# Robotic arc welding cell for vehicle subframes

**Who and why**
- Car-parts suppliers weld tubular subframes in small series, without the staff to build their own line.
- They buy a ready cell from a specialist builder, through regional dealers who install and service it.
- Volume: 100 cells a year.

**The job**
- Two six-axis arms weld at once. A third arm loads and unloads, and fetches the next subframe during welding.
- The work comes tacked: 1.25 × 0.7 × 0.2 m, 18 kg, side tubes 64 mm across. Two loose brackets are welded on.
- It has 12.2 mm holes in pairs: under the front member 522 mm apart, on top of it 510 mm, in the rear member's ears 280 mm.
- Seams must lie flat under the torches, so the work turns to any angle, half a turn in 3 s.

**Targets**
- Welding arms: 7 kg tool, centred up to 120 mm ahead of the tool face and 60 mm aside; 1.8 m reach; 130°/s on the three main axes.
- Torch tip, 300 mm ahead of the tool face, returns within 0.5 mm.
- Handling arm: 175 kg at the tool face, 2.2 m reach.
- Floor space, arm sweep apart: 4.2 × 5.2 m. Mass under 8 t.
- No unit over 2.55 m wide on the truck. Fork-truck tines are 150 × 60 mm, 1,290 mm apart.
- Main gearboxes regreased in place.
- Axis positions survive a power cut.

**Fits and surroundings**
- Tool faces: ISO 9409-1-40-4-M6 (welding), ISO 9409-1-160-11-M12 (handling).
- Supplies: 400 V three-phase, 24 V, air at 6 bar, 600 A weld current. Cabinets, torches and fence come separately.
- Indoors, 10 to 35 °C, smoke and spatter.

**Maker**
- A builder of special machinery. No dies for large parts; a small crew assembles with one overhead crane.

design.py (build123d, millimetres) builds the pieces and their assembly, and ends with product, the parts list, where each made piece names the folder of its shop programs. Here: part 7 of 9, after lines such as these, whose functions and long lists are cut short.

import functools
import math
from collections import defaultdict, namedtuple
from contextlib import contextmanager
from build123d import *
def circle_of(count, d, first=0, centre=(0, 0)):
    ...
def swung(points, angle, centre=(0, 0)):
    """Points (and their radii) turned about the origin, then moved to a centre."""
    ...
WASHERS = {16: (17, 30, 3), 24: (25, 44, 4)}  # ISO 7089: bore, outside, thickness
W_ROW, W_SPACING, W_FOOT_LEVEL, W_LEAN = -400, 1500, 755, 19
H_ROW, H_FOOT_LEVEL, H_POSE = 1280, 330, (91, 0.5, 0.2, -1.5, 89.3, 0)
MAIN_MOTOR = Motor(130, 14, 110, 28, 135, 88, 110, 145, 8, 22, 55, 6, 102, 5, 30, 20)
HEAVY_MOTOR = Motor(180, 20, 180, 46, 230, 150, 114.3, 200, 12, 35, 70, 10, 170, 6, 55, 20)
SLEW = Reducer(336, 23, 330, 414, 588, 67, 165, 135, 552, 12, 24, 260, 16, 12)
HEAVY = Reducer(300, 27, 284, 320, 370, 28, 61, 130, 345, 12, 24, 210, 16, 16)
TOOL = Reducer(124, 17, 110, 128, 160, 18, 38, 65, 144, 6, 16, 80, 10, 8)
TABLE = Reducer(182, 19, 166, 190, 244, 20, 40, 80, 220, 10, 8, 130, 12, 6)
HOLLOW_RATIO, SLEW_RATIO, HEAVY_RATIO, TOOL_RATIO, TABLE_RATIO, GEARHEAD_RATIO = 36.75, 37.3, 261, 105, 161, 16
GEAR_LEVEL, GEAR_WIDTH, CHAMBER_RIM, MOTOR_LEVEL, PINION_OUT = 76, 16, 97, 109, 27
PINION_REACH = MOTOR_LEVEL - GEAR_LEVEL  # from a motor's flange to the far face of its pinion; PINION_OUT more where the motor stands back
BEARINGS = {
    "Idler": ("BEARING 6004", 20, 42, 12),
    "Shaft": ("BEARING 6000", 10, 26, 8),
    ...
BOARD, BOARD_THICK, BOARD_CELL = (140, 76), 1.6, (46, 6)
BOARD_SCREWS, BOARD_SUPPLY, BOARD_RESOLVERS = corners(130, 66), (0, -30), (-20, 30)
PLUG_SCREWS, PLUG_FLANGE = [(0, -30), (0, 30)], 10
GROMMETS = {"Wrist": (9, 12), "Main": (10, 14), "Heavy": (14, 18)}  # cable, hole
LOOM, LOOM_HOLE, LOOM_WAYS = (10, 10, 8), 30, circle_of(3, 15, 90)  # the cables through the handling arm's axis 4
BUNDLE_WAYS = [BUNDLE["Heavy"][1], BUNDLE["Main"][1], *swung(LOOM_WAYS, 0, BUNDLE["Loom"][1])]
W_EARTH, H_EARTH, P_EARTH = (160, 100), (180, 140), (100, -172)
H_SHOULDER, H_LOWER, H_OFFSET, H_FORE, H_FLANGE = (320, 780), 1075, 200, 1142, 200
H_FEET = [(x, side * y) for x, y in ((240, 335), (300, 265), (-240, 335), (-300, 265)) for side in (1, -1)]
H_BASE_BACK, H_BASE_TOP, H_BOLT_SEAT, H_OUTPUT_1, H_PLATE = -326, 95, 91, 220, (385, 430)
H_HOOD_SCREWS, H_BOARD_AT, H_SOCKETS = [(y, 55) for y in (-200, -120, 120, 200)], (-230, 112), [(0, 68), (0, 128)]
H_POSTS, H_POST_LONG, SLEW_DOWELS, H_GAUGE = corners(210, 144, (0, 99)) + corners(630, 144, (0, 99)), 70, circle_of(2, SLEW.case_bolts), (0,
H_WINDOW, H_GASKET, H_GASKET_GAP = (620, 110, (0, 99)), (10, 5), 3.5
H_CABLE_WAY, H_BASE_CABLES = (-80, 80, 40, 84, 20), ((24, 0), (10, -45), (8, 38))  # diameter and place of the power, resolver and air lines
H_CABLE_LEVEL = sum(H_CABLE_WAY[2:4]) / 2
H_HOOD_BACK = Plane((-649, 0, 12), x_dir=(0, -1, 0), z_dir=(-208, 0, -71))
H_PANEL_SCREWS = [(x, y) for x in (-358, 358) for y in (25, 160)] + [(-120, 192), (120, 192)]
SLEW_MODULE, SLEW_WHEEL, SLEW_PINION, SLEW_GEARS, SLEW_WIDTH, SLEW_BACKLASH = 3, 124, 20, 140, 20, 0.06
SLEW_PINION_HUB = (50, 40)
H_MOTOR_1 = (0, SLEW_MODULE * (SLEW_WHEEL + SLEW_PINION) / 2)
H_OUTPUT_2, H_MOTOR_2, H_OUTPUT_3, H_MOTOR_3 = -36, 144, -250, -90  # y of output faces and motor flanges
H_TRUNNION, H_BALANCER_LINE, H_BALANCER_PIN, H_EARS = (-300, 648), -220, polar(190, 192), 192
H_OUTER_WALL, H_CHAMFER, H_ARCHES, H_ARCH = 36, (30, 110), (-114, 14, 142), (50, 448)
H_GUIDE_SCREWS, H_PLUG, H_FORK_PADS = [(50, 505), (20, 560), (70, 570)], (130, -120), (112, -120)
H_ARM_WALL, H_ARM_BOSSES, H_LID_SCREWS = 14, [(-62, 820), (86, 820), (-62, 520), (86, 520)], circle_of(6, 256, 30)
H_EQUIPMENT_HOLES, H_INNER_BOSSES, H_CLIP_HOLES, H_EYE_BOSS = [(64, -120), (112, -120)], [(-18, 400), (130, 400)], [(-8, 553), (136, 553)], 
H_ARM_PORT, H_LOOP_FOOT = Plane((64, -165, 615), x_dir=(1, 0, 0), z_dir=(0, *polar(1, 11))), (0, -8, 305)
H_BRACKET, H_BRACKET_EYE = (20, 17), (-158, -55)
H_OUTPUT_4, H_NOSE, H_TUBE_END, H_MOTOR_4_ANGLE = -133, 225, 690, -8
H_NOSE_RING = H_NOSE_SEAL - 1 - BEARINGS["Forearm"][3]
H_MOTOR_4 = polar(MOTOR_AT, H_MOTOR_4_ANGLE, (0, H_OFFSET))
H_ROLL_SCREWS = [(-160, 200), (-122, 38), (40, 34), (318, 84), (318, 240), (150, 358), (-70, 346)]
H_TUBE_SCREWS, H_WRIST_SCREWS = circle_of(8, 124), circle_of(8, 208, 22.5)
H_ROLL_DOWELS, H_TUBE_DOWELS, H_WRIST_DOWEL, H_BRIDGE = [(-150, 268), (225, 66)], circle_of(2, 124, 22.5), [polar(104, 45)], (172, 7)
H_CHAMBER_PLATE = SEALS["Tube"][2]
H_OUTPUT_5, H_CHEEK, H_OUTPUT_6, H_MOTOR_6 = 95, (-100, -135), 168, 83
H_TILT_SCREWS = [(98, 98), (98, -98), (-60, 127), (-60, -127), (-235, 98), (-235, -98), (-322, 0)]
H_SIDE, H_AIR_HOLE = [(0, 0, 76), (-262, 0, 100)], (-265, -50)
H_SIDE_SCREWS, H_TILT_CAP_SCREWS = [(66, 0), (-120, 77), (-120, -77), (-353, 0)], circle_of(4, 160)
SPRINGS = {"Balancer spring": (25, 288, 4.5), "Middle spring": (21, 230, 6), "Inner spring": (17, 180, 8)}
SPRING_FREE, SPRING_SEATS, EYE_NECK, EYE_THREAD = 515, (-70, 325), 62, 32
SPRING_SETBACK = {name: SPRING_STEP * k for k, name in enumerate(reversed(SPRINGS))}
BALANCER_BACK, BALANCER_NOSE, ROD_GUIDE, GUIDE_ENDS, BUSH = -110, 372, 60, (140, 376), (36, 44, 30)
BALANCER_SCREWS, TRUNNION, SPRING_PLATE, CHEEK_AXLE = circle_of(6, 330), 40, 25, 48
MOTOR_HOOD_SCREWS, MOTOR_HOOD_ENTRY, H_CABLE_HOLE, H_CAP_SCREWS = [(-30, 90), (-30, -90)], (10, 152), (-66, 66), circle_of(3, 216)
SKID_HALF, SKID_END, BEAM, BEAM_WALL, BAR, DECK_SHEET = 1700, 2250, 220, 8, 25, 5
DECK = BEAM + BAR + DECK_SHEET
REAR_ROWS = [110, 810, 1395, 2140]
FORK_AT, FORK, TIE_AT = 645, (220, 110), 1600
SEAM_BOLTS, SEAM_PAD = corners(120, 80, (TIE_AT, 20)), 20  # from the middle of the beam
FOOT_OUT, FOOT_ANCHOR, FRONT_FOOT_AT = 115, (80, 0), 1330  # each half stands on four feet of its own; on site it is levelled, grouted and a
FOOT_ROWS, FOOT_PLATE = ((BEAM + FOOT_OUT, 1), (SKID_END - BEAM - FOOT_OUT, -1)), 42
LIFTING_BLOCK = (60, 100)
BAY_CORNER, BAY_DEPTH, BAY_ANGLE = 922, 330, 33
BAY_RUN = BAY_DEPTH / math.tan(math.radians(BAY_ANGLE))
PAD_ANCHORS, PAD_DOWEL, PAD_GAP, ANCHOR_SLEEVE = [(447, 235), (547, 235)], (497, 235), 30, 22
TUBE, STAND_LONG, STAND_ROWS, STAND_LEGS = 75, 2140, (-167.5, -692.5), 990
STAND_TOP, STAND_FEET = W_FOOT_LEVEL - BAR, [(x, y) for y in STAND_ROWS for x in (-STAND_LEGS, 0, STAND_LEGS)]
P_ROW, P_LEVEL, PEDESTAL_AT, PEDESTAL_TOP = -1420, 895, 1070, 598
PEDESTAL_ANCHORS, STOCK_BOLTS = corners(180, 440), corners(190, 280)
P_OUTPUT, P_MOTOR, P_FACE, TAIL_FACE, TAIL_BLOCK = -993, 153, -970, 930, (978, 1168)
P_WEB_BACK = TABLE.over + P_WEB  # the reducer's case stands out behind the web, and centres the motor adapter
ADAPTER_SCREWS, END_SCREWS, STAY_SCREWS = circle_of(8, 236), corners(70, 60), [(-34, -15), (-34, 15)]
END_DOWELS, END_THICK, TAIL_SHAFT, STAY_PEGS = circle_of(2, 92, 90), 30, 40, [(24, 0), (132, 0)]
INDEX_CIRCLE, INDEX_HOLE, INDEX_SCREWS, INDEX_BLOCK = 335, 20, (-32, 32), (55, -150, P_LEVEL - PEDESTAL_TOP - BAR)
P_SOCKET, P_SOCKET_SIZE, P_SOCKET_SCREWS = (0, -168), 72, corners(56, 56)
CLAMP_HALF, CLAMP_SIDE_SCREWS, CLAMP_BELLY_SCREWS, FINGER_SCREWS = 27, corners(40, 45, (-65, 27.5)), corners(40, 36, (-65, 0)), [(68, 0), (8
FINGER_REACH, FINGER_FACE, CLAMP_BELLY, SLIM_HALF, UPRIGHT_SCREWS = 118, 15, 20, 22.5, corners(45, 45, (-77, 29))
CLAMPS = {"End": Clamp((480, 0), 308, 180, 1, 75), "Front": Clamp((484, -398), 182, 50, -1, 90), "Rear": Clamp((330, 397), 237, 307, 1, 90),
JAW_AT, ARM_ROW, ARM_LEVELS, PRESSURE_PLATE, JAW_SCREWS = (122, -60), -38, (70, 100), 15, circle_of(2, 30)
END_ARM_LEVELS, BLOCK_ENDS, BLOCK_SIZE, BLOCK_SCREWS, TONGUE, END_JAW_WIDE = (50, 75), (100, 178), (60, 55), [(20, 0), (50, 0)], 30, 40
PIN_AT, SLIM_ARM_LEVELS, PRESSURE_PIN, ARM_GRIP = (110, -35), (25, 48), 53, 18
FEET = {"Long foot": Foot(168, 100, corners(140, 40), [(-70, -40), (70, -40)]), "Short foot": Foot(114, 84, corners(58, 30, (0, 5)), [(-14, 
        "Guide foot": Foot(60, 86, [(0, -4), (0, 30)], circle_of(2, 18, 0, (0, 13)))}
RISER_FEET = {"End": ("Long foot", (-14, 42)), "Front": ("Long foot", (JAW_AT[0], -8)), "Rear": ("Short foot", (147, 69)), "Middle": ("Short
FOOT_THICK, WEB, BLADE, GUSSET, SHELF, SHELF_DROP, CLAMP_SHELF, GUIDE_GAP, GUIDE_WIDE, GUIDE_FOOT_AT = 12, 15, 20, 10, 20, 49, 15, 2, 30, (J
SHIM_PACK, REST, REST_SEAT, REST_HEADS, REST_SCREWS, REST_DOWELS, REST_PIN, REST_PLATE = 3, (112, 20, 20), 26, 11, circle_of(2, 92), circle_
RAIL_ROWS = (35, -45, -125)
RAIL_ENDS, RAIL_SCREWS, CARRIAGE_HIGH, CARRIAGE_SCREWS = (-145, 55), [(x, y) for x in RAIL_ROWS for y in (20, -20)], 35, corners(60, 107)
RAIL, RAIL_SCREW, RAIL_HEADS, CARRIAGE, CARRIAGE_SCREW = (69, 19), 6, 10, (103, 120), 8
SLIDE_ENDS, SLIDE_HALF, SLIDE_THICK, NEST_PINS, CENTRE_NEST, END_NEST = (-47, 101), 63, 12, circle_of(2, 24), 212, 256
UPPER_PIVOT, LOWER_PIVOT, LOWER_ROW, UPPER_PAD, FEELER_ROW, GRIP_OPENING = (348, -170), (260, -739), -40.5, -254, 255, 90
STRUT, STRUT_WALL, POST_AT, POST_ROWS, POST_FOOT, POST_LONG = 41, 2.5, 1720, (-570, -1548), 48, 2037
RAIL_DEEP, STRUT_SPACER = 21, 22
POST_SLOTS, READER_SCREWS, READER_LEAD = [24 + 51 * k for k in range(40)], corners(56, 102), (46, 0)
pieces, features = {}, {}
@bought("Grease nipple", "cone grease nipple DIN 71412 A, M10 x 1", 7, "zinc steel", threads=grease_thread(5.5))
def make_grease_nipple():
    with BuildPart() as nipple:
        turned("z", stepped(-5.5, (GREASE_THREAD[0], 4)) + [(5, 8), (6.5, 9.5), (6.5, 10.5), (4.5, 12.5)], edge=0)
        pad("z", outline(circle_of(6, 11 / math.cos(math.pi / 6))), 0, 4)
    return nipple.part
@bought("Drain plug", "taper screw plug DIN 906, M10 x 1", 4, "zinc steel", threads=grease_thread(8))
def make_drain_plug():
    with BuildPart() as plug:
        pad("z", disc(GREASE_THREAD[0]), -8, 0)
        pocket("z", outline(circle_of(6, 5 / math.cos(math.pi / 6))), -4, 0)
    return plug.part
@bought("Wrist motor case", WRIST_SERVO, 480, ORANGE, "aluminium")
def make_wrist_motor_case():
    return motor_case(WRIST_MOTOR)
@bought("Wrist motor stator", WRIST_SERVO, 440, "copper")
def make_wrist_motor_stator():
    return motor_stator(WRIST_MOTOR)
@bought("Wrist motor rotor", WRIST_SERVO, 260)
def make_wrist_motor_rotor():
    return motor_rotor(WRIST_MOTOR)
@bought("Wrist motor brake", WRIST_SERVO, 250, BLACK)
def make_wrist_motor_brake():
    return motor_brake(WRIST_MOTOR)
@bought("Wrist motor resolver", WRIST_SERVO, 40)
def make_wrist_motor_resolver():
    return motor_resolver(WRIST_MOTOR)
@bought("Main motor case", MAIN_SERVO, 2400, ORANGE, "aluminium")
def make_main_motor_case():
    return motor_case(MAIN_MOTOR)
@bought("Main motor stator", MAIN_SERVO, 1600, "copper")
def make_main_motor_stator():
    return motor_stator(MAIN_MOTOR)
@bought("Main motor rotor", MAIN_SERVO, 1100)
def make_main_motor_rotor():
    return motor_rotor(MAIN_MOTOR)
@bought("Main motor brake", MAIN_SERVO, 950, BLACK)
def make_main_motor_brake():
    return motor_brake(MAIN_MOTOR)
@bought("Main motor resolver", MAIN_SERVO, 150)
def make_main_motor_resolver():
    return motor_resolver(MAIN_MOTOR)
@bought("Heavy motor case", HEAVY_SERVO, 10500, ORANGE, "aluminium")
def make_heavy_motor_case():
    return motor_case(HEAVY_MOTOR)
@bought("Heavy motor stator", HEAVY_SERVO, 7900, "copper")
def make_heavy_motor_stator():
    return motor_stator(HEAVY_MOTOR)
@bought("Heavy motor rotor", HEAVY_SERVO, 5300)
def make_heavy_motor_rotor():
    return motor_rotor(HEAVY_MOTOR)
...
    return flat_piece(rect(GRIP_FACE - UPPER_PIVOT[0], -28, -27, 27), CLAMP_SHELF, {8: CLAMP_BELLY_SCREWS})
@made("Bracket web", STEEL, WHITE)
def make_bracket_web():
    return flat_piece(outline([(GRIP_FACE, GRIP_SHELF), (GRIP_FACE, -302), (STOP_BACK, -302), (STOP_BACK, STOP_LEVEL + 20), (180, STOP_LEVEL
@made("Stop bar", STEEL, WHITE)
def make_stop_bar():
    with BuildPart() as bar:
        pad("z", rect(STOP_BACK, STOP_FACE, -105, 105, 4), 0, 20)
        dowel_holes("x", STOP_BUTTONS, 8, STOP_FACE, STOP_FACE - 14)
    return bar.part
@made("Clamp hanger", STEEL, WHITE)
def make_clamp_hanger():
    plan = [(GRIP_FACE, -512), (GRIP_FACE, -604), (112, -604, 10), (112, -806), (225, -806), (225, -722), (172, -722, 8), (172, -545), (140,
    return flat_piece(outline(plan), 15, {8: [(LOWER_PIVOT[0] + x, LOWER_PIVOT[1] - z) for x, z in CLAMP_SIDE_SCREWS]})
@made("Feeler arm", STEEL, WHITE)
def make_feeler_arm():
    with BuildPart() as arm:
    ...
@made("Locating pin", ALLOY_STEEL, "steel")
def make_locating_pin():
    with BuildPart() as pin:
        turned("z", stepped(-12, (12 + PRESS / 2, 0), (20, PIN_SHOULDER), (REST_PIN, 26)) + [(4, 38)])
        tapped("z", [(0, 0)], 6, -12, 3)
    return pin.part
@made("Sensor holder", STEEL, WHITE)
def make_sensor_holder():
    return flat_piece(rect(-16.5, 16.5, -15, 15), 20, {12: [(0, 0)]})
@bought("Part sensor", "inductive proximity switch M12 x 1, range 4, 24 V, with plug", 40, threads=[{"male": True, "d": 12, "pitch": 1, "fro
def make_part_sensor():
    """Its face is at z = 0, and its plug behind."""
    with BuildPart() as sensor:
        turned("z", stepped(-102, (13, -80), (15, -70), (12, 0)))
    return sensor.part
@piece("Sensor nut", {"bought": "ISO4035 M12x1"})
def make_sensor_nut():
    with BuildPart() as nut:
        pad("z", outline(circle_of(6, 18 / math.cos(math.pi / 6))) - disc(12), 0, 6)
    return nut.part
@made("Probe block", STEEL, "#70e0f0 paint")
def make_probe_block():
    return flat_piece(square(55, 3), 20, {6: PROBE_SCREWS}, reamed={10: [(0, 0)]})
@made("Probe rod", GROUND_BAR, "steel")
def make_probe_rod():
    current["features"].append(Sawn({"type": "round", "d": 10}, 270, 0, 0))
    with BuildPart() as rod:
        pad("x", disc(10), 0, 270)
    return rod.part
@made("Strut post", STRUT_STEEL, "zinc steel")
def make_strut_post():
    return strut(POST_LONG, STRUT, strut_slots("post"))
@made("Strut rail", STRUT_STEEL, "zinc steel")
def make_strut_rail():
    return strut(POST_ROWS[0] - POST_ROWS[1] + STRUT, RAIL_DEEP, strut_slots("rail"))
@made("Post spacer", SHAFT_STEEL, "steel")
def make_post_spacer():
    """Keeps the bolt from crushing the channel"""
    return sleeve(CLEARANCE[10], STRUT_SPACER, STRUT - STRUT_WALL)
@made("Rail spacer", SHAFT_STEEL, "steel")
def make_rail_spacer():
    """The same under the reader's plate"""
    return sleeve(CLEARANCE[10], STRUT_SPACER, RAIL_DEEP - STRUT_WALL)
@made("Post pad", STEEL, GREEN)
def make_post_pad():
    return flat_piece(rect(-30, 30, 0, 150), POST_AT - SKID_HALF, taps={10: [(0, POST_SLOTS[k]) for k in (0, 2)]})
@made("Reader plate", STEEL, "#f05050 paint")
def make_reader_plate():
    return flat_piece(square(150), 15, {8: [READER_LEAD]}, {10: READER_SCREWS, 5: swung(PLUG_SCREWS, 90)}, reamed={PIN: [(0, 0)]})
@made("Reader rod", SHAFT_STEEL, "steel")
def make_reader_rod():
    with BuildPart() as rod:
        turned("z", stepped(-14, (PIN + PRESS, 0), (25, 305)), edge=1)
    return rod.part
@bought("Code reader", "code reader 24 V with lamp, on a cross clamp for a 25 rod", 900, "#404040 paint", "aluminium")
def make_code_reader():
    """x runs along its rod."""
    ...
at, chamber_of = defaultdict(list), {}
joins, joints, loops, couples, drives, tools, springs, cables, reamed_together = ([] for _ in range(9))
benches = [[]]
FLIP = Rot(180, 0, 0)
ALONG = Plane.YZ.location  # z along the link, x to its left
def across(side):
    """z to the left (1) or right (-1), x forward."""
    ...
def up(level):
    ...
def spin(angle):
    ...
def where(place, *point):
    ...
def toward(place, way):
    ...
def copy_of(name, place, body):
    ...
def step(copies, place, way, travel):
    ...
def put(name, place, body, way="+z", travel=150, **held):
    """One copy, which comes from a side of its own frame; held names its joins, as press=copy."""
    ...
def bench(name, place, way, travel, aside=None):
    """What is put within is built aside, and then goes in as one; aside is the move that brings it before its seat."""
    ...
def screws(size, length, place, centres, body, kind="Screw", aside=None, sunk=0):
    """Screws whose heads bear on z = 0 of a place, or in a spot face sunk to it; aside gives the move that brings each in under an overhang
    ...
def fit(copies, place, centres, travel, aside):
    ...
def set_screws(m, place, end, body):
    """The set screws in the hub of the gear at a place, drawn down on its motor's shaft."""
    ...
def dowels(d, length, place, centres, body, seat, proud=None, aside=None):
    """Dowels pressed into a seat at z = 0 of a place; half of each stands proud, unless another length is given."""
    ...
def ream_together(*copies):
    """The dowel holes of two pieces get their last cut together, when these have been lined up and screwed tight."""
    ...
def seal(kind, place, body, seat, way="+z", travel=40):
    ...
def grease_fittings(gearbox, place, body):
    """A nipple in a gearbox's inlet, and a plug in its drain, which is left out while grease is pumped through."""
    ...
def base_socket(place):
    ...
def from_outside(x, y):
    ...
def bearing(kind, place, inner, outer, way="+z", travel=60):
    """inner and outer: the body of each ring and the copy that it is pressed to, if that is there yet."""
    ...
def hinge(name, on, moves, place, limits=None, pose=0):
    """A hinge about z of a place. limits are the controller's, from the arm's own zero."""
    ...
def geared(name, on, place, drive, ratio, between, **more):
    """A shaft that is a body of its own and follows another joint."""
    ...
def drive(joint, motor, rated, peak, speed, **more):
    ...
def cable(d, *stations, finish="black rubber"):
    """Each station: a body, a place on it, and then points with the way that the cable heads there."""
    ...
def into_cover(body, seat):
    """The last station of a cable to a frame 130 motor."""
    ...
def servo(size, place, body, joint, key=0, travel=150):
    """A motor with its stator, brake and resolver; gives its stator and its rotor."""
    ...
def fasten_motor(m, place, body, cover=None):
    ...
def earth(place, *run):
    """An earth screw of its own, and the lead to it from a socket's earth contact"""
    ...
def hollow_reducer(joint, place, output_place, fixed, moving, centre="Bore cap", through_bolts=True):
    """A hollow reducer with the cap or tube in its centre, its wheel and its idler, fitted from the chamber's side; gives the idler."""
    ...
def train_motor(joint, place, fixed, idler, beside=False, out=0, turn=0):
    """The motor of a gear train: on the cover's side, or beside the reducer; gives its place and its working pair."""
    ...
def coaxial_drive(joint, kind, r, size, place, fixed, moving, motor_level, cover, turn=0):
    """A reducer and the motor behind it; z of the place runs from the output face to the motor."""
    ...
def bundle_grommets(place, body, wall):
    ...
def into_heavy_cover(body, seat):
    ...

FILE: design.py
def handling_arm(foot):
    """Gives the place of the tool face, and the way of the gripper's line as far as the wrist."""
    turret, lower, upper, fore, tilt, flange, barrel, plunger = (f"handler {link}" for link in ("turret", "lower arm", "upper arm", "forearm", "wrist", "flange", "balancer", "balancer rod"))
    a1, a2, a3, a4, a5, a6 = (f"handler axis {k}" for k in range(1, 7))
    swing = foot * spin(H_POSE[0])
    shoulder = swing * Pos(H_SHOULDER[0], 0, H_SHOULDER[1])
    boom = shoulder * Rot(0, H_POSE[1], 0)
    elbow = boom * up(H_LOWER) * Rot(0, H_POSE[2], 0)
    casing = elbow * up(H_OFFSET) * ALONG
    tube = casing * spin(H_POSE[3])
    wrist = elbow * Pos(H_FORE, 0, H_OFFSET) * Rot(H_POSE[3], 0, 0)
    hand = wrist * Rot(0, H_POSE[4], 0)
    disc_place = hand * ALONG * spin(H_POSE[5])
    axes = [(a1, "skid", turret, foot * up(300), (-180, 180)), (a2, turret, lower, shoulder * across(1), (-65, 85)), (a3, lower, upper, elbow * across(1) * up(-200), (-180, 70)),
            (a4, upper, fore, casing, (-300, 300)), (a5, fore, tilt, wrist * across(1), (-120, 120)), (a6, tilt, flange, disc_place * up(140), (-300, 300))]
    for axis, pose in zip(axes, H_POSE):
        hinge(*axis, pose)

    # Base and axis 1
    slew = swing * up(H_OUTPUT_1) * spin(90)
    with bench("handler foot", foot, "+z", 300):
        frame = put("Handler turret", swing, turret)
        for gearbox in ("Handler 1", "Handler 2"):
            grease_fittings(gearbox, swing, turret)
        seal("Slew", swing * up(H_PLATE[0] + 12), turret, frame, "-z")
        dowels(12, 45, swing * up(H_PLATE[0]) * FLIP, SLEW_DOWELS, turret, frame, 30)
        with bench("handler gearbox", foot, "-z", 150):
            parts = [copy_of("Slew reducer case", slew, turret), copy_of("Slew reducer output", foot * up(H_OUTPUT_1), "skid"), copy_of("Slew reducer input", slew, f"{a1} input")]
            step(parts, slew, "+z", 200)
            wheel = put("Slew wheel", slew * up(SLEW_GEARS), f"{a1} input", press=parts[2])  # a sleeve through the output's bore backs the input meanwhile
            put("Slew tube", foot * up(H_OUTPUT_1), "skid", "-z", 220, press=parts[1])
        screws(SLEW.case_screw, 40, slew * up(SLEW.over - 20) * FLIP, case_screws(SLEW), turret)
        put("Handler base", foot, "skid", "-z")
        screws(SLEW.out_screw, 80, foot * up(170) * FLIP, output_screws(SLEW, angle=180 / SLEW.out_count), "skid")
    seat_1 = swing * Pos(*H_MOTOR_1, H_PLATE[1]) * FLIP * spin(180)
    with bench("handler motor 1", swing, "+z", 450):
        motor = servo("Heavy", seat_1, turret, a1, 180 / SLEW_PINION)
        on_shaft = seat_1 * spin(180 / SLEW_PINION) * up(HEAVY_MOTOR.reach) * FLIP
        small = put("Slew pinion", on_shaft, f"{a1} rotor", "-z", 60, press=motor[1])
        set_screws(HEAVY_MOTOR, on_shaft, SLEW_PINION_HUB[1], f"{a1} rotor")
    fasten_motor(HEAVY_MOTOR, seat_1, turret, "Heavy motor cover")
    geared(f"{a1} input", turret, slew * up(80), a1, -SLEW_RATIO, [parts[2], parts[1]], unit=True)
    geared(f"{a1} rotor", turret, seat_1 * FLIP, f"{a1} input", -SLEW_WHEEL / SLEW_PINION, [small, wheel])
    drive(a1, motor, 6200, 14000, 100)
    plug = swing * Pos(*H_PLUG, H_PLATE[1] - 4)
    put("Harness plug", plug, turret, travel=600)
    screws(5, 16, plug * up(PLUG_FLANGE), PLUG_SCREWS, turret)

    # Axis 2 and the balancer
    seat_2, motor = coaxial_drive(a2, "Heavy", HEAVY, "Heavy", shoulder * across(1) * up(H_OUTPUT_2), turret, (lower, boom * across(1) * up(H_OUTPUT_2)), H_MOTOR_2 - H_OUTPUT_2, "Heavy motor cover", 180)
    drive(a2, motor, 7000, 17000, 90)
    beam = put("Handler lower arm", boom, lower, "-y", 100)
    port = boom * H_ARM_PORT.location
    bundle_grommets(port * up(-16), lower, beam)
    screws(HEAVY.out_screw, 60, boom * across(-1) * up(30 - H_OUTPUT_2), output_screws(HEAVY), lower)
    reach, rise = balancer_reach()
    cradle = swing * Pos(H_TRUNNION[0], H_BALANCER_LINE, H_TRUNNION[1]) * Rot(0, 90 - rise, 0)
    stud = boom * Pos(H_BALANCER_PIN[0], H_BALANCER_LINE + 14, H_BALANCER_PIN[1]) * across(-1)
    with bench(barrel, cradle, "-z", 500):
        shell = put("Balancer housing", cradle, barrel)
        with bench("rod guide", cradle, "+z", 260):
            guide = put("Rod guide", cradle, barrel, press=shell)
            for place in (cradle * up(GUIDE_ENDS[0]), cradle * up(GUIDE_ENDS[1]) * FLIP):
                put("Bronze bush", place, barrel, "-z", 50, press=guide)
        for side in (1, -1):
            put("Bronze bush", cradle * across(side) * up(H_EARS - 1 - BUSH[2]), barrel, travel=50, press=shell)
        for name in SPRINGS:
            back, front = (cradle * up(seat - SPRING_SETBACK[name]) for seat in SPRING_SEATS)
            springs.append({"copy": put(name, back, barrel, "-z", 450), "from": [plunger, where(back)], "to": [barrel, where(front)]})
        with bench(plunger, cradle, "-z", 520):
            put("Balancer rod", cradle, plunger)
            put("Spring plate", cradle * up(SPRING_SEATS[0] - SPRING_PLATE), plunger, "-z")
            screws(20, 50, cradle * up(SPRING_SEATS[0] - SPRING_PLATE) * FLIP, [(0, 0)], plunger)
        eye = put("Rod eye", cradle * up(reach), plunger, travel=50)
        put("Balancer cap", cradle * up(BALANCER_BACK) * FLIP, barrel)
        screws(10, 30, cradle * up(BALANCER_BACK - 12) * FLIP, BALANCER_SCREWS, barrel)
    for side in (1, -1):
        put("Trunnion pin", cradle * across(side) * up(H_EARS), turret, travel=100, press=frame)
    pin = put("Balancer pin", stud, lower, travel=100, press=beam)
    bearing("Balancer", stud * up(4), (lower, pin), (plunger, eye))
    put("Balancer washer", stud * up(24), lower, travel=30)
    screws(12, 30, stud * up(32), [(0, 0)], lower)
    hinge(barrel, turret, barrel, cradle * across(1))
    joints.append({"name": plunger, "type": "slide", "on": barrel, "moves": plunger, "at": where(cradle, 0, 0, 355), "axis": toward(cradle, "+z")})
    loops.append({"between": [plunger, lower], "at": where(stud, 0, 0, 14), "axis": toward(stud, "+z")})
    put("Cable guide", swing, turret, (1, 0, 1), 420)
    screws(10, 50, swing * across(-1) * up(H_EARS - H_BALANCER_LINE + H_OUTER_WALL), H_GUIDE_SCREWS, turret)

    # Upper arm, axes 3 and 4
    with bench(upper, elbow, "+y", 200):
        housing = chamber_of[a4] = put("Arm housing", elbow, upper)
        for gearbox in ("Handler 3", "Handler 4"):
            grease_fittings(gearbox, elbow, upper)
        seat_3, motor = coaxial_drive(a3, "Heavy", HEAVY, "Heavy", elbow * across(1) * up(H_OUTPUT_3), upper, (lower, boom * up(H_LOWER) * across(1) * up(H_OUTPUT_3)), H_MOTOR_3 - H_OUTPUT_3, "Heavy motor cover", 180)
        drive(a3, motor, 7000, 17000, 90)
        shaft = put("Arm shaft", tube, fore, "-z", 480)
        bearing("Forearm", casing * up(H_NOSE_RING), (fore, shaft), (upper, housing))
        seal("Nose", casing * up(H_NOSE) * FLIP, upper, housing, "-z")
        train, output = casing * up(H_OUTPUT_4) * spin(H_MOTOR_4_ANGLE) * FLIP, tube * up(H_OUTPUT_4) * FLIP
        idler = hollow_reducer(a4, train, output, upper, fore, "Roll tube")
        seat_4, motor = train_motor(a4, train, upper, idler, beside=True, out=PINION_OUT, turn=180)
        drive(a4, motor, 900, 2100, 150)
        hood = elbow * ALONG * Pos(*H_MOTOR_4, H_OUTPUT_4 - GEAR_LEVEL - GEAR_WIDTH + PINION_REACH + PINION_OUT - 3)
        shroud = put("Motor hood", hood, upper, travel=200)
        put("Main grommet", hood * Pos(-69, *MOTOR_HOOD_ENTRY) * Rot(0, -90, 0), upper, travel=15, press=shroud)
        screws(6, 20, hood * up(8), MOTOR_HOOD_SCREWS, upper)
        rim = elbow * ALONG * up(H_OUTPUT_4 - CHAMBER_RIM)
        dowels(8, 20, rim * FLIP, [(y, -z) for y, z in H_ROLL_DOWELS], upper, housing, 7)
        partition = put("Chamber plate", rim * up(-H_CHAMBER_PLATE), upper, "-z", 40)
        ream_together(partition, housing)
        seal("Tube", rim * Pos(0, H_OFFSET) * FLIP, upper, partition)
        put("Loom grommet", elbow * ALONG * Pos(*H_CABLE_HOLE, -150), upper, travel=28, press=housing)
        holder = elbow * up(H_EQUIPMENT_HOLES[0][1] - H_BRACKET[0] / 2)
        with bench("harness bracket", holder, "+y", 300):
            bundle_grommets(holder * Pos(*H_BRACKET_EYE, 3) * spin(180), upper, put("Harness bracket", holder, upper))
        screws(12, 30, elbow * across(1) * up(H_MOTOR_3 + H_BRACKET[1]), swung(H_EQUIPMENT_HOLES, 180), upper)
        put("Arm gear cover", elbow, upper, "-x")
        screws(8, 30, elbow * ALONG * up(H_OUTPUT_4 - CHAMBER_RIM - 15) * FLIP, [(y, -z) for y, z in H_ROLL_SCREWS], upper)
        cap = casing * up(H_OUTPUT_4 - CHAMBER_RIM - 50) * FLIP
        put("Harness cap", cap, upper)
        screws(6, 20, cap * up(8), H_CAP_SCREWS, upper)
    top = boom * up(H_LOWER) * across(-1)
    screws(HEAVY.out_screw, 60, top * up(30 - H_OUTPUT_3), output_screws(HEAVY), lower)
    put("Elbow lid", top * up(320), lower)
    screws(6, 12, top * up(323), H_LID_SCREWS, lower)
    dowels(10, 28, tube * up(H_NOSE), H_TUBE_DOWELS, fore, shaft)
    forearm = put("Handler forearm", tube, fore)
    screws(12, 40, tube * up(H_NOSE + 20), H_TUBE_SCREWS, fore)
    ream_together(forearm, shaft)
    bridge = tube * up(H_TUBE_END - H_BRIDGE[1])
    put("Loom grommet", bridge, fore, travel=20, press=put("Harness bridge", bridge, fore, travel=20, glue=forearm))
    dowels(10, 28, tube * up(H_TUBE_END), H_WRIST_DOWEL, fore, forearm)

    # Wrist, axes 5 and 6
    left, right = wrist * across(1), wrist * across(-1)
    with bench("handler wrist unit", wrist, "+x", 200):
        fork = chamber_of[a5] = put("Wrist housing", wrist, fore)
        grease_fittings("Handler 5", wrist, fore)
        with bench(tilt, wrist, "+x", 300):
            block = put("Handler tilt housing", hand, tilt)
            grease_fittings("Handler 6", hand, tilt)
            seat_6, motor = coaxial_drive(a6, "Tool", TOOL, "Main", hand * ALONG * up(H_OUTPUT_6) * FLIP, tilt, (flange, disc_place * up(H_OUTPUT_6) * FLIP), H_OUTPUT_6 - H_MOTOR_6, None, 180)
            drive(a6, motor, 600, 1400, 190)
            put("Tilt cap", hand * ALONG * up(-104) * FLIP, tilt)  # the motor's socket lies right under it
            screws(6, 12, hand * ALONG * up(-107) * FLIP, H_TILT_CAP_SCREWS, tilt)
        with bench("cheek axle", right, "+z", 80):
            axle = put("Cheek axle", right, tilt, press=block)
            bearing("Cheek", right * up(113), (tilt, axle), (fore, fork), "-z")
        train = left * up(H_OUTPUT_5) * spin(180)
        idler = hollow_reducer(a5, train, hand * across(1) * up(H_OUTPUT_5), fore, tilt)
        seat_5, motor = train_motor(a5, train, fore, idler, beside=True, out=PINION_OUT)
        drive(a5, motor, 900, 2100, 120)
        for name, place, centres in (("Wrist gear cover", left * up(H_OUTPUT_5 + CHAMBER_RIM), H_TILT_SCREWS), ("Wrist side cover", right * up(-H_CHEEK[1]), H_SIDE_SCREWS)):
            put(name, place, fore)
            screws(6, 20, place * up(8), centres, fore)
        plate = put("Handler flange", disc_place, flange)
        screws(TOOL.out_screw, 30, disc_place * up(H_OUTPUT_6 + 12), output_screws(TOOL), flange)
    screws(10, 80, tube * up(630) * FLIP, H_WRIST_SCREWS, fore, aside=from_outside)
    tools.append({"on": plate, "at": where(disc_place, 0, 0, H_FLANGE), "payload_kg": 175})

    # Board and sockets
    cowl = put("Connector hood", foot, "skid", "-x")
    put("Entry seal", foot * ALONG * up(H_BASE_BACK - 10), "skid", "-z", 20, press=cowl)
    wall = foot * Pos(H_BASE_BACK - 10, 0, 0) * spin(180) * ALONG
    screws(10, 30, wall, H_HOOD_SCREWS, "skid")
    panel = wall * Pos(-H_BOARD_AT[0], H_BOARD_AT[1], 8)
    put("Measurement board", panel, "skid", travel=40)
    screws(3, 8, panel * up(BOARD_THICK), BOARD_SCREWS, "skid")
    posts = wall * up(H_POST_LONG)
    sockets = [posts * Pos(*centre, 5) * spin(90) for centre in H_SOCKETS]
    earth(wall * Pos(-H_EARTH[0], H_EARTH[1]) * spin(-60), ("skid", sockets[0], (10, 34, 0), "-z"), ("skid", wall, (-70, 80, 30), (-1, 0, -0.5), (-140, 90, 6), (-1, 0.5, 0)))
    put("Plate gasket", posts * up(-H_GASKET_GAP), "skid", travel=40, glue=cowl)
    put("Socket plate", posts, "skid", travel=40)
    screws(6, 20, posts * up(5), H_POSTS, "skid")
    for socket in sockets:
        base_socket(socket)
    put("Hood panel", foot * H_HOOD_BACK.location, "skid", travel=40)
    screws(6, 12, foot * H_HOOD_BACK.location * up(3), H_PANEL_SCREWS, "skid")

    # Harness
    heavy, main = GROMMETS["Heavy"][0], GROMMETS["Main"][0]
    power, air = ("skid", sockets[0], (0, 0, 0), "-z"), ("skid", sockets[1], (-10, 30, 0), "-z", (-40, 34, -42), (-1, 0.1, -0.6))
    resolvers = ("skid", panel, (*BOARD_RESOLVERS, BOARD_THICK), "+z", (-62, 14, 40), (-1, -0.4, 0), (-152, -32, 38), (-1, -0.55, -0.1))
    for (d, y), s, start in zip(H_BASE_CABLES, (0, -18, 18), (power, resolvers, air)):
        cable(d, start, ("skid", foot, (H_BASE_BACK - 11, y, H_CABLE_LEVEL), "+x", (-90, s, H_CABLE_LEVEL), "+x", (0, s, 150), "+z"),
              (turret, swing, (0, s - 10, 450), "+z", (65, s - 65, 540), (1, -0.85, 0)), (turret, plug, (0, s, 34), "-z"))
    cable(8, ("skid", sockets[1], (0, -20, 0), "-z"), ("skid", wall, (62, 122, 42), "+x"), ("skid", panel, (-60, -25, 22), (1, -0.1, 0.3), (-28, BOARD_SUPPLY[1], 30), "+x", (*BOARD_SUPPLY, BOARD_THICK), "-z"))
    cable(heavy, (turret, plug, (-20, 14, 24), "-x"), (turret, swing, (30, -90, 458), (-1, 0.4, 0.1), (-145, -5, 490), (-1, 0.1, 0.1), (-228, 70, 500), "+y", (-200, 216, 620), (0.4, 0.2, 1)), into_heavy_cover(turret, seat_1))
    cable(heavy, (turret, plug, (-20, -2, 16), "-x"), (turret, swing, (25, -105, 442), (-1, 0.4, 0), (-130, -20, 460), (-1, 0.3, 0.1), (-248, 70, 470), "+y", (-150, 340, 600), (1, 0.4, 1), (100, 386, 780), "+x"), into_heavy_cover(turret, seat_2))

    def loom(k):
        """From the turret through the guide and the lower arm, and out of its port; the loop to the bracket is long enough to wrap the gear case at the end of axis 3."""
        s, (a, b), (x, y, z), (eye_x, eye_y) = (24, 11, 0, -11, -21)[k], BUNDLE_WAYS[k], H_LOOP_FOOT, H_BRACKET_EYE
        half = H_ARM_PORT.origin.X - x
        return ((turret, plug, (0.55 * s, -23, 22), "-y"), (turret, swing, (120 + s, -300, 452), "-y", (130 + 1.4 * s, -360, 580), (1, 0, 1.4), (280 + 1.4 * s, -365, 740), (1, 0, 1)),
                (lower, boom, (s, -300, 0), "+y", (30 + s, -220, 110), "+z", (60 + s, -215, 400), "+z", (x + half + a, b - 240, 535), "+z"), (lower, port, (a, b, -16), "+z", (a, b, 4), "+z"),
                (lower, boom, (x + half + a, -60 - b, 560), (0, 0.3, -1), (x + half + a, y - b, z + half), "-z", (x, y - b, z - a), "-x", (x - half - a, y - b, z + half), "+z"),
                (upper, holder, (eye_x - a, eye_y - b, -10), "+z", (eye_x - a, eye_y - b, H_BRACKET[0]), "+z"))

    def through_arm(k):
        """Round the elbow, behind the chamber plate and along the centre tube; it twists over the 900 between its two grommets."""
        a, b = LOOM_WAYS[k]
        y, z = H_CABLE_HOLE[0] + a, H_CABLE_HOLE[1] + b
        return ((upper, elbow, (-101 + b / 2, y, z - 36), "+z", (-136, y, z), "-x", (-229, y, z), "-x", (-262, y + 14, z + 29), (0, 0.5, 1),
                 (-263, a - 14, H_OFFSET + b - 29), (0, 0.5, 1), (-231, a, H_OFFSET + b), "+x"), (fore, tube, (a, b, H_TUBE_END + 12), "+z"))

    cable(heavy, *loom(0), (upper, elbow, (-160, 10, -48), (0, 1, 0.3), (-160, 85, -20), (0, 1, 0.3)), into_heavy_cover(upper, seat_3))
    cable(main, *loom(1), (upper, elbow, (-140, -5, -45), (0.3, 1, 0.7), (-110, 80, -12), (0.1, 1, 0.4), (-108, 130, 60), "+z", (-58, 126, 132), (1, 0, 1)),
          (upper, hood, (-82, *MOTOR_HOOD_ENTRY), "+x"), into_cover(upper, seat_4))
    cable(LOOM[0], *loom(2), *through_arm(0), into_cover(fore, seat_5))
    cable(LOOM[1], *loom(3), *through_arm(1), (fore, wrist, (-310, -72, 0), (1, -0.9, 0), (-190, -155, 0), "+x", (-36, -164, 0), "+x"),
          (tilt, hand, (0, -128, 0), "+y", (7, -98, 0), "+y", (-24, -67, 0), "-x", (-36, -67, 0), "-x", (H_MOTOR_6 - MAIN_MOTOR.length - 14, -MAIN_MOTOR.plug_at, 0), "+y"))
    return disc_place * up(H_FLANGE), (*loom(4), *through_arm(2), (fore, wrist, (-330, -50, -25), "+x", (*H_AIR_HOLE, -92), "-z", (*H_AIR_HOLE, -118), "-z"))


UPRIGHT = Rot(0, -90, 0)  # a tube's x points up
FACING = Rot(90, 0, 0)  # a plate stands in x and z, and its thickness runs to -y


def weld(name, place, body, to, way="+z", travel=60):
    """MAG fillet welds to the copies named."""
    return put(name, place, body, way, travel, weld=to)

def washers(size, place, centres):
    """Plain washers on z = 0 of a place; gives the place on top of them."""
    pieces[f"Washer M{size}"] = {"bought": f"ISO7089 M{size}"}
    step([copy_of(f"Washer M{size}", place * Pos(*centre), "skid") for centre in centres], place, "+z", 20)
    return place * up(WASHERS[size][2])


def bolted(size, length, place, centres, grip, body, aside=None):
    """Hexagon bolts with their nuts, a grip apart."""
    screws(size, length, place, centres, body, "Bolt", aside)
    pieces[f"Nut M{size}"] = {"bought": f"ISO4032 M{size}"}
    fit([copy_of(f"Nut M{size}", place * Pos(*centre, -grip) * FLIP, body) for centre in centres], place, centres, grip - length - 2, aside)


def skid():
    mid, sides = BEAM / 2, ((1, 0), (-1, 180))
    rows, pads = defaultdict(dict), {}

    def seam_pad(side, half, beam):
        place = Pos(0, half * (BEAM_WALL + SEAM_PAD / 2), mid) * spin(90 - 90 * side) * FACING * up(-SEAM_PAD / 2)
        return weld("Seam pad", place, "skid", beam, "+x", 220)

    def feet(x, half, travel, aside=None):
        centres, top = both_sides([(x, half * y) for y, _ in FOOT_ROWS]), up(FOOT_PLATE + BAR)
        for centre in centres:
            put("Levelling foot", Pos(*centre), "skid", "-z")
        pieces["Nut M24"] = {"bought": "ISO4032 M24"}
        fit([copy_of("Nut M24", top * Pos(*centre), "skid") for centre in centres], top, centres, travel, aside)

    with bench("rear skid", Pos(), "+z", 300):
        for side, angle in sides:
            fork = put("Rear fork tube", Pos(side * FORK_AT, 0, FORK[1] / 2) * spin(90), "skid")
            for k, y in enumerate(REAR_ROWS):
                rows[side][k] = weld({0: "Tie beam", 3: "End beam"}.get(k, "Cross beam"), Pos(0, y, mid) * spin(angle), "skid", [fork] + ([rows[1][k]] if side < 0 else []), travel=240)
            links = [weld(f"{name} link beam", Pos(side * x, REAR_ROWS[k] + mid, mid) * spin(90), "skid", [rows[side][k], rows[side][k + 1]], travel=240)
                     for k, (name, x) in enumerate((("Front", 1390), ("Middle", 1580), ("Rear", 1390)))]
            for (y, way), row, link in zip(FOOT_ROWS, (rows[side][0], rows[side][3]), links[::2]):
                weld("Foot bracket", Pos(side * TIE_AT, y, FOOT_PLATE) * spin(90 * way), "skid", [row, link], travel=200)
                length, size = LIFTING_BLOCK
                weld("Lifting block", Pos(side * (SKID_HALF - length), y - way * (FOOT_OUT - size / 2), BEAM - size / 2) * spin(angle) * ALONG, "skid", row, "+y", 120)
            pads[side] = seam_pad(side, 1, rows[side][0])
        bars = [weld("Rear deck bar", Pos(side * x, y + shift, BEAM), "skid", rows[side][k]) for side, _ in sides for k, (y, shift) in enumerate(zip(REAR_ROWS, (-40, 0, 0, 45))) for x in (750, 1460)]
        bars += [weld("Handler bed", up(BEAM + BAR * (side < 0)) * Rot(0, angle, 0), "skid", [rows[side][k] for k in (1, 2, 3)], (0, 0, side)) for side, angle in sides]
        weld("Rear deck", up(BEAM + BAR), "skid", bars[1:16:2])
    feet(TIE_AT, 1, 100, lambda x, y: (math.copysign(300, x), math.copysign(120, SKID_END / 2 - y), 0))
    for side, _ in sides:
        dowels(20, 50, Pos(0, 0, mid) * FACING, [(side * TIE_AT, 0)], "skid", pads[side])
        back = Pos(side * TIE_AT, SKID_END, mid) * across(1)
        put("Docking cone", back, "skid")
        screws(20, 50, back * up(-BEAM_WALL) * FLIP, [(0, 0)], "skid")
    with bench("front skid", Pos(), "-y", 100):
        line, bars, seam, stringers = mid - SKID_END, [], [], {}
        bay = put("Middle bay beam", Pos(BAY_RUN - BAY_CORNER, line + BAY_DEPTH, mid), "skid")
        for side, angle in sides:
            slant = weld("Right bay beam" if side > 0 else "Left bay beam", Pos(side * BAY_CORNER, line, mid) * spin(90 + side * (90 - BAY_ANGLE)), "skid", bay, travel=240)
            fork = weld("Front fork tube", Pos(side * FORK_AT, 0, FORK[1] / 2) * spin(-90) * Rot(angle, 0, 0), "skid", slant, (0, 0, -side), 130)
            seam.append(weld("Seam beam", Pos(0, -mid, mid) * spin(angle), "skid", [fork, *seam], travel=240))
            front = weld("Front beam", Pos(side * BAY_CORNER, line, mid) * Rot(0, angle, 0), "skid", slant, (0, 0, side), 240)
            inner, outer = (weld("Side beam", Pos(side * x, -BEAM, mid) * spin(-90), "skid", [seam[-1], front], travel=240) for x in (PEDESTAL_AT, SKID_HALF - mid))
            weld("Pedestal bed", Pos(side * PEDESTAL_AT, P_ROW, BEAM), "skid", inner)
            for (y, way), row in zip(FOOT_ROWS, (seam[-1], front)):
                weld("Foot bridge", Pos(side * FRONT_FOOT_AT, -y, FOOT_PLATE) * spin(-90 * way), "skid", [inner, outer, row], travel=200)
            seam_pad(side, -1, seam[-1])
            stringers[side] = [inner, fork]
            bars += [weld("Front deck bar", Pos(side * (SKID_HALF - mid), y, BEAM) * spin(90), "skid", outer) for y in (-450, -1100, -1800)]
            bars += [weld("Front deck bar", Pos(side * x, y, BEAM), "skid", beam) for x, y, beam in ((1250, line - 50, front), (500, -mid, seam[-1]), (190, line + BAY_DEPTH - 50, bay))]
            if side > 0:
                for y in POST_ROWS:
                    weld("Post pad", Pos(SKID_HALF, y, POST_FOOT) * ALONG, "skid", outer)
        bearer = weld("Stand bearer", Pos(mid - PEDESTAL_AT, STAND_ROWS[1], BEAM - FORK[1] / 2), "skid", stringers[1] + stringers[-1], travel=160)
        beds = {}
        for x, y in STAND_FEET:
            halves = [side for side, _ in sides if side * x >= 0]
            beams = [seam[side < 0] for side in halves] if y == STAND_ROWS[0] else [bearer] + [stringers[side][0] for side in halves if x]
            beds[x, y] = weld("Leg bed", Pos(x, y, BEAM), "skid", beams)
        weld("Front deck", up(BEAM + BAR), "skid", bars + list(beds.values()))
        feet(FRONT_FOOT_AT, -1, 200)
    grip = 2 * (BEAM_WALL + SEAM_PAD)
    for column in sorted({x for x, _ in SEAM_BOLTS}):
        bolted(20, 80, Pos(0, -grip / 2, mid) * FACING, both_sides([p for p in SEAM_BOLTS if p[0] == column]), grip, "skid", lambda x, y: (math.copysign(300, x), 0, 0))

    # Stand of the welding arms
    legs = {(x, y): weld("Stand leg", Pos(x, y, BEAM + BAR) * UPRIGHT, "skid", bed, "+x") for (x, y), bed in beds.items()}
    low, high, rung = 462.5, STAND_TOP - TUBE / 2, STAND_ROWS[1] + TUBE / 2
    for x, y in ((x, y) for y in STAND_ROWS for x in (-STAND_LEGS, 0)):
        weld("Stand rail", Pos(x + TUBE / 2, y, low), "skid", [legs[x, y], legs[x + STAND_LEGS, y]], travel=250)
    for x in (-STAND_LEGS, STAND_LEGS):
        weld("Stand rung", Pos(x, rung, low) * spin(90), "skid", [legs[x, y] for y in STAND_ROWS], travel=250)
    beams = [weld("Stand beam", Pos(-STAND_LONG / 2, y, high), "skid", [legs[x, y] for x in (-STAND_LEGS, 0, STAND_LEGS)]) for y in STAND_ROWS]
    for side, _ in sides:
        for x in (STAND_LEGS, 500):
            weld("Stand rung", Pos(side * x, rung, high) * spin(90), "skid", beams, travel=100)
        weld("Adapter plate", Pos(side * W_SPACING / 2, W_ROW, STAND_TOP) * spin(-90), "skid", beams)

    # Pads of the handling arm
    centre = Pos(0, H_ROW, DECK) * spin(-90)
    for ahead, left in ((1, 1), (-1, -1), (1, -1), (-1, 1)):
        over = ahead != left
        turn = spin(0 if ahead > 0 else 180) * (up(BAR) * FLIP if over else Pos())
        mirror_of = lambda points: [(ahead * x, left * y) for x, y in points]
        lower = put("Lower pad", centre * turn, "skid", "-z" if over else "+z")
        put("Pad dowel", centre * Pos(*mirror_of([PAD_DOWEL])[0], -28), "skid", press=lower)
        for name, centres in (("Anchor sleeve", PAD_ANCHORS), ("Pad sleeve", H_FEET[0:3:2])):
            step([copy_of(name, centre * Pos(*p, BAR), "skid") for p in mirror_of(centres)], centre, "+z", 50)
        screws(24, 80, washers(24, centre * up(BAR + ANCHOR_SLEEVE), mirror_of(PAD_ANCHORS)), mirror_of(PAD_ANCHORS), "skid", "Bolt")
        put("Upper pad", centre * up(BAR + PAD_GAP) * turn, "skid", "-z" if over else "+z")


def strut_frame():
    levels, (near, far) = [POST_FOOT + POST_SLOTS[k] for k in (-1, -3)], POST_ROWS
    for y in POST_ROWS:
        put("Strut post", Plane((POST_AT, y, POST_FOOT), x_dir=(0, 0, 1), z_dir=(1, 0, 0)).location, "skid")
        screws(10, 20, Pos(POST_AT + STRUT_WALL, y, POST_FOOT) * ALONG, [(0, POST_SLOTS[k]) for k in (0, 2)], "skid")
    outside = Pos(POST_AT + STRUT, 0, 0) * ALONG
    crossings = [(y, z) for y in POST_ROWS for z in levels]
    step([copy_of("Post spacer", outside * Pos(*p, STRUT_WALL - STRUT), "skid") for p in crossings], outside, "+z", 60)
    for level in levels:
        put("Strut rail", outside * Pos(far - STRUT / 2, level), "skid")
    bolted(10, 55, outside * up(STRUT_WALL), crossings, STRUT + STRUT_WALL, "skid")
    middle = outside * Pos((near + far) / 2, sum(levels) / 2)
    step([copy_of("Rail spacer", middle * Pos(*p, STRUT_WALL), "skid") for p in READER_SCREWS], middle, "+z", 40)
    plate = put("Reader plate", middle * up(RAIL_DEEP), "skid")
    screws(10, 35, middle * FLIP, READER_SCREWS, "skid")
    rod = put("Reader rod", middle * up(36), "skid", press=plate)
    put("Pad sleeve", middle * up(36), "skid", travel=320, glue=plate)
    reader = Pos(1952, (near + far) / 2, sum(levels) / 2)
    put("Code reader", reader, "skid", "+x", 220, clamp=rod)
    plug = middle * up(RAIL_DEEP) * spin(90) * FLIP
    put("Harness plug", plug, "skid")
    screws(5, 16, plug * up(PLUG_FLANGE), PLUG_SCREWS, "skid")
    cable(5, ("skid", middle, (23, 0, -2), "+x", (*READER_LEAD, RAIL_DEEP), "+z", (*READER_LEAD, 40), "+z"), ("skid", reader, (-50, 16, 0), "+x", (-18, 16, 0), "+x"))


clamp_joints, opened_at = defaultdict(list), {}


def clamp_joint(carrier, place, parts, opening, opened=0, rated=40, peak=380):
    """Gives the name of a clamp's arm as a body, and the copies of its fixed and its moving part."""
    name = f"{carrier} clamp {len(clamp_joints[carrier]) + 1}"
    clamp_joints[carrier].append(name)
    (fixed, stance), arm = parts
    copies = [copy_of(fixed, stance, carrier), copy_of(arm, place, name)]
    hinge(name, carrier, name, place * across(-1), (0, opening), opened)
    drive(name, copies, rated, peak, 90)
    return name, copies


def power_clamp(carrier, place, side):
    """An open clamp of the gripper, with its arm along x of the place. It is screwed to a plate on one side, or by its belly (side 0)."""
    name, parts = clamp_joint(carrier, place, (("Clamp body", place), "Clamp arm"), GRIP_OPENING, GRIP_OPENING)
    with bench(name, place, (0, -side, 0) if side else "+x", 300):
        step(parts, place, "+z", 100)
        finger = put("Clamp finger", place * up(FINGER_FACE), name, "-z", 40)
        put("Contact button", place * Pos(FINGER_REACH, 0, FINGER_FACE) * FLIP, name, travel=20, press=finger)
        screws(8, 30, place * up(50), FINGER_SCREWS, name)
    if side:
        screws(8, 25, place * across(side) * up(CLAMP_HALF + 15), [(x, -side * z) for x, z in CLAMP_SIDE_SCREWS], carrier)
    else:
        screws(8, 25, place * up(-CLAMP_BELLY - CLAMP_SHELF) * FLIP, CLAMP_BELLY_SCREWS, carrier)
    return place


@contextmanager
def pedestal(side):
    """A welded pedestal; what is welded to the plate that it gives is then bolted on top of it."""
    base = Pos(side * PEDESTAL_AT, P_ROW, DECK)
    top = base * up(PEDESTAL_TOP - DECK)
    with bench(f"pedestal {side}", base, "+z", 100):
        foot = put("Pedestal foot", base, "skid")
        column = weld("Pedestal column", base * up(20) * UPRIGHT, "skid", foot, "+x")
        for angle in (90, 270):
            weld("Pedestal gusset", base * up(20) * spin(angle) * FACING * up(-10), "skid", [foot, column], "+x")
        plate = weld("Stock plate", top * up(-BAR), "skid", column)
        for angle, reach, shift in ((90 * side, 115, 105), (90 * side, 115, -105), (0, 165, -65 * side), (180, 165, 65 * side)):
            weld("Jack block", top * spin(angle) * Pos(shift, -reach) * FACING, "skid", plate)
    screws(16, 50, washers(16, base * up(20), PEDESTAL_ANCHORS), PEDESTAL_ANCHORS, "skid")
    with bench(f"stock {side}", top, "+z", 100):
        yield top, put("Stock plate", top, "skid")
    step([copy_of("Bolt sleeve", top * Pos(*p, -BAR - 48), "skid") for p in STOCK_BOLTS], top, "-z", 40)
    bolted(16, 120, washers(16, top * up(-BAR - 48) * FLIP, STOCK_BOLTS), STOCK_BOLTS, WASHERS[16][2] + 48 + 2 * BAR, "skid")


def positioner():
    axis, turn = Pos(0, P_ROW, P_LEVEL), "positioner"
    line = axis * ALONG
    hinge(turn, "skid", "fixture", line * up(P_OUTPUT - 40), (-180, 180))

    # Headstock
    with pedestal(-1) as (top, plate):
        web = weld("Headstock web", line * up(P_OUTPUT - P_WEB_BACK), "skid", plate, "+y")
        for y in (150, -135):
            weld("Headstock cheek", top * Pos(0, y, BAR) * FACING, "skid", [plate, web], (0, 0, -y))
    back = line * up(P_OUTPUT) * FLIP
    seat, motor = coaxial_drive(turn, "Table", TABLE, "Main", back, "skid", ("fixture", back), P_MOTOR, None, 90)
    drive(turn, motor, 1080, 2700, 90)
    can_place = seat * up(-MAIN_MOTOR.length) * FLIP
    can = put("Motor can", can_place, "skid")
    put("Main grommet", can_place * Pos(115, 0, -44), "skid", "-z", 20, press=can)
    screws(5, 20, can_place * up(10), circle_of(4, MAIN_MOTOR.lid, 45), "skid")
    put("Can lid", can_place * up(132), "skid")
    for side in (1, -1):
        screws(4, 10, can_place * up(137) * across(side) * up(75), [(0, 0)], "skid")
    socket = back * Pos(0, -P_SOCKET[1], P_WEB_BACK)
    put("Table socket", socket, "skid")
    screws(5, 16, socket * up(8), P_SOCKET_SCREWS, "skid")
    earth(back * Pos(P_EARTH[0], -P_EARTH[1], P_WEB_BACK) * spin(180), ("skid", socket, (34, 0, 12), "+x"))
    put("Faceplate", line * up(P_OUTPUT - 2), "fixture")
    screws(TABLE.out_screw, 30, line * up(P_OUTPUT + 10), output_screws(TABLE), "fixture")
    index = top * up(BAR) * Pos(*INDEX_BLOCK)
    put("Index block", index * ALONG * up(-10), "skid", "-x", 60)
    screws(6, 35, index * FACING * up(25), [(0, z) for z in INDEX_SCREWS], "skid", sunk=15)

    # Tailstock
    with pedestal(1) as (top, plate):
        column = weld("Tailstock column", top * up(BAR) * UPRIGHT, "skid", plate, "+x")
        shelf = weld("Tailstock shelf", Pos(PEDESTAL_AT, P_ROW, P_LEVEL - 65), "skid", column)
        block = weld("Tail block", axis * Pos(TAIL_BLOCK[0], 0), "skid", shelf)
    ring, _ = bearing("Tail", line * up(TAIL_BLOCK[0]), ("fixture", None), ("skid", block), "-z")
    shaft = put("Tail shaft", line * up(TAIL_FACE), "fixture", "-z", 330, press=ring)
    put("Tail sleeve", line * up(TAIL_BLOCK[0] + BEARINGS["Tail"][3]), "fixture", travel=250)
    for fixed, turning, x in (("Collector brush", "Collector ring", TAIL_BLOCK[1] + 2), ("Union body", "Union spindle", TAIL_FACE + 320)):
        parts = [copy_of(fixed, line * up(x), "skid"), copy_of(turning, line * up(x), "fixture")]
        step(parts, line, "+z", 120)
    joins.append(["Collector ring-1", shaft, "press"])
    stay = axis * Pos(TAIL_BLOCK[1], 0, 50)
    put("Arm spacer", stay, "skid")
    strap = put("Torque arm", stay * up(20), "skid")
    screws(6, 35, stay * up(25), STAY_SCREWS, "skid")
    for peg in STAY_PEGS:
        put("Main grommet", stay * Pos(*peg, 16), "skid", travel=30, press=strap)
    fixture(axis)
    cable(GROMMETS["Main"][0], ("skid", socket, (0, 50, 26), "+y", (30, 86, 52), (1, 0, 0.8), (72, 45, 80), (0.3, -1, 0.1), (112, -150, 90), "-y", (45, -275, 100), (-1, -0.4, 0.3)),
          ("skid", can_place, (115, 0, -45), "+z", (115, 0, -4), "+z", (84, 0, 27), "-x", (MAIN_MOTOR.plug_at, 0, 14), "-x"))


def lying(unit, hand, level, thick):
    """A plate on a level of a unit; for the other hand it is turned over."""
    return unit * up(level + thick / 2) * Rot(90 - 90 * hand, 0, 0) * up(-thick / 2)


def standing(unit, hand, near, thick):
    """A plate in x and z of a unit, whose nearer face lies so far to one hand."""
    return unit * Pos(0, hand * (near + thick / 2) + thick / 2) * FACING


def braced(name, toe, angle, to, body="fixture"):
    """A gusset that runs off at an angle from the corner at a place."""
    weld(name, toe * spin(angle) * FACING * up(-GUSSET / 2), body, to, "+x")


@contextmanager
def riser(name, foot, place, hand, seat, aside=None):
    """What is welded to the foot that it gives is then dowelled and screwed to a seat, at z = 0 of a place."""
    dowels(8, 20, place, handed(FEET[foot].dowels, hand), "fixture", seat)
    with bench(name, place, "+z", 400):
        plate = put(foot, lying(place, hand, 0, FOOT_THICK), "fixture")
        yield plate
    screws(8, 30, place * up(FOOT_THICK), handed(FEET[foot].screws, hand), "fixture", aside=aside)
    ream_together(plate, seat)


def shimmed(name, place, seat, heads=REST_HEADS, body="fixture", stance=Pos()):
    """A rest or a nest on its shim pack, dowelled and screwed to a seat at z = 0 of a place."""
    dowels(8, 20, place, REST_DOWELS, body, seat, 11)
    put("Rest shim", place, body, travel=20)
    copy = copy_of(name, place * up(SHIM_PACK) * stance, body)
    step([copy], place, "+z", 20)
    screws(8, 25 if heads < REST_PLATE else 30, place * up(SHIM_PACK + heads), REST_SCREWS, body, sunk=REST_PLATE + 21 - heads)
    ream_together(copy, seat)
    return copy


def pushed(name, parts, c, place, bore):
    """The slide joint of a cylinder, with its thrust at 6 bar."""
    thrust, opened_at[name] = 0.6 * math.pi * bore ** 2 / 4, -c.stroke
    joints.append({"name": name, "type": "slide", "on": "fixture", "moves": name, "at": where(place), "axis": toward(place, "+z"), "range": [-c.stroke, 0]})
    drives.append({"joint": name, "by": parts, "rated": round(0.85 * thrust, -1), "peak": round(thrust, -1), "speed": 200})


def air_cylinder(name, kind, place, way):
    parts = [copy_of(f"{kind} body", place, "fixture"), copy_of(f"{kind} rod", place, name)]
    step(parts, place, way, 300)
    return parts


@contextmanager
def slide(name, rail, upright, back, nest_level):
    """A carriage on its rail, at z = 0 of a place, with the slide that carries a nest; gives the slide's plate and upright, to which more may be welded."""
    guide = [copy_of("Guide rail", rail, "fixture"), copy_of("Guide carriage", rail, name)]
    step(guide, rail, "+x", 250)
    for row in RAIL_ROWS:
        screws(RAIL_SCREW, 20, rail * up(RAIL_HEADS), [(x, y) for x, y in RAIL_SCREWS if x == row], "fixture", sunk=RAIL[1] - RAIL_HEADS)
        if (covered := CARRIAGE[0] / 2 + RAIL_SCREW - abs(row)) > 0:  # the carriage is pushed along, off the screws under it
            benches[-1][-1]["aside"] = {guide[1]: [round(covered * v, 4) for v in toward(rail, "-x" if row > 0 else "+x")]}
    face = back * Pos(0, nest_level, BLADE)
    with bench(name, rail, "+x", 60):
        plate = put("Slide plate", rail * up(CARRIAGE_HIGH), name)
        post = weld(upright, back, name, plate)
        yield plate, post
        nest = shimmed("Flat rest", face, post, body=name)
        for pin in NEST_PINS:
            put("Nest pin", face * Pos(*pin, SHIM_PACK + REST[2]), name, travel=20, press=nest)
    screws(CARRIAGE_SCREW, 25, rail * up(CARRIAGE_HIGH + SLIDE_THICK), CARRIAGE_SCREWS, name)


def station(axis, which, side):
    """The frame of a clamp, at the level of the fixture's axis, and its hand."""
    clamp = CLAMPS[which]
    return axis * Pos(side * clamp.pivot[0], clamp.pivot[1]) * spin(90 + side * (clamp.heading - 90)), side * clamp.hand


def clamp_riser(axis, which, side, level, seat):
    (unit, hand), (foot, centre) = station(axis, which, side), RISER_FEET[which]
    under_shelf = (lambda x, y: (0, 6 * y, 0)) if which == "End" else None
    return riser(f"{which.lower()} riser {side}", foot, unit * Pos(centre[0], hand * centre[1], level), hand, seat, under_shelf)


def fixture_clamp(axis, which, side):
    """A shut clamp with what its arm carries, screwed to its riser; gives the place of its body."""
    clamp, (unit, hand) = CLAMPS[which], station(axis, which, side)
    pivot, flank = unit * up(clamp.level), "Right" if hand > 0 else "Left"
    stance = pivot if which == "End" else pivot * Rot(0, -90, 0)
    fixed, arm, *ratings = {"End": ("Clamp body", "Forked arm"), "Middle": ("Slim clamp body", f"{flank} slim arm", 15, 120)}.get(which, ("Flat clamp body", f"{flank} cranked arm"))
    name, parts = clamp_joint("fixture", pivot, ((fixed, stance), arm), clamp.opening, 0, *ratings)
    opened_at[name] = clamp.opening
    with bench(name, pivot, "+z", 150 if which == "End" else 40, None if which == "End" else [300 * v for v in toward(pivot, "-x")]):
        step(parts, pivot, "+z", 100)
        if which == "End":
            sole = pivot * Pos(BLOCK_ENDS[0], 0, END_ARM_LEVELS[1] - BLOCK_SIZE[1])
            put("Pressure block", sole * up(BLOCK_SIZE[1] / 2), name, "-z", 40)
            put("Jaw shim", sole * Pos(BLOCK_SCREWS[0][0] + JAW_SCREWS[0][0], 0, -SHIM_PACK), name, "-z", 40)
            put("End jaw", sole * up(-SHIM_PACK), name, "-z", 40)
            screws(8, 80, sole * up(BLOCK_SIZE[1]), BLOCK_SCREWS, name)
        elif which == "Middle":
            tip = pivot * Pos(PIN_AT[0], hand * PIN_AT[1])
            put("Pressure pin", tip * up(SLIM_ARM_LEVELS[0]) * FLIP, name, travel=40)
            screws(8, 30, tip * up(SLIM_ARM_LEVELS[0] + ARM_GRIP), [(0, 0)], name, sunk=5)
        else:
            sole = pivot * Pos(JAW_AT[0], hand * JAW_AT[1], ARM_LEVELS[0] - PRESSURE_PLATE)
            put("Pressure plate", lying(sole, hand, 0, PRESSURE_PLATE), name, (0, 0, -hand), 40)
            screws(8, 30, pivot * Pos(JAW_AT[0], hand * ARM_ROW, ARM_LEVELS[0] + ARM_GRIP), JAW_SCREWS, name, sunk=12)
            put("Jaw shim", sole * up(-SHIM_PACK), name, "-z", 40)
            put("Tube jaw", sole * up(-SHIM_PACK), name, "-z", 40)
            screws(8, 30, sole * up(PRESSURE_PLATE), JAW_SCREWS, name)
    if which == "End":
        screws(8, 25, pivot * up(-CLAMP_BELLY - CLAMP_SHELF) * FLIP, CLAMP_BELLY_SCREWS, "fixture")
    else:
        screws(8, 25, stance * across(hand) * up((SLIM_HALF if which == "Middle" else CLAMP_HALF) + WEB), handed(UPRIGHT_SCREWS, -hand), "fixture")
    return stance
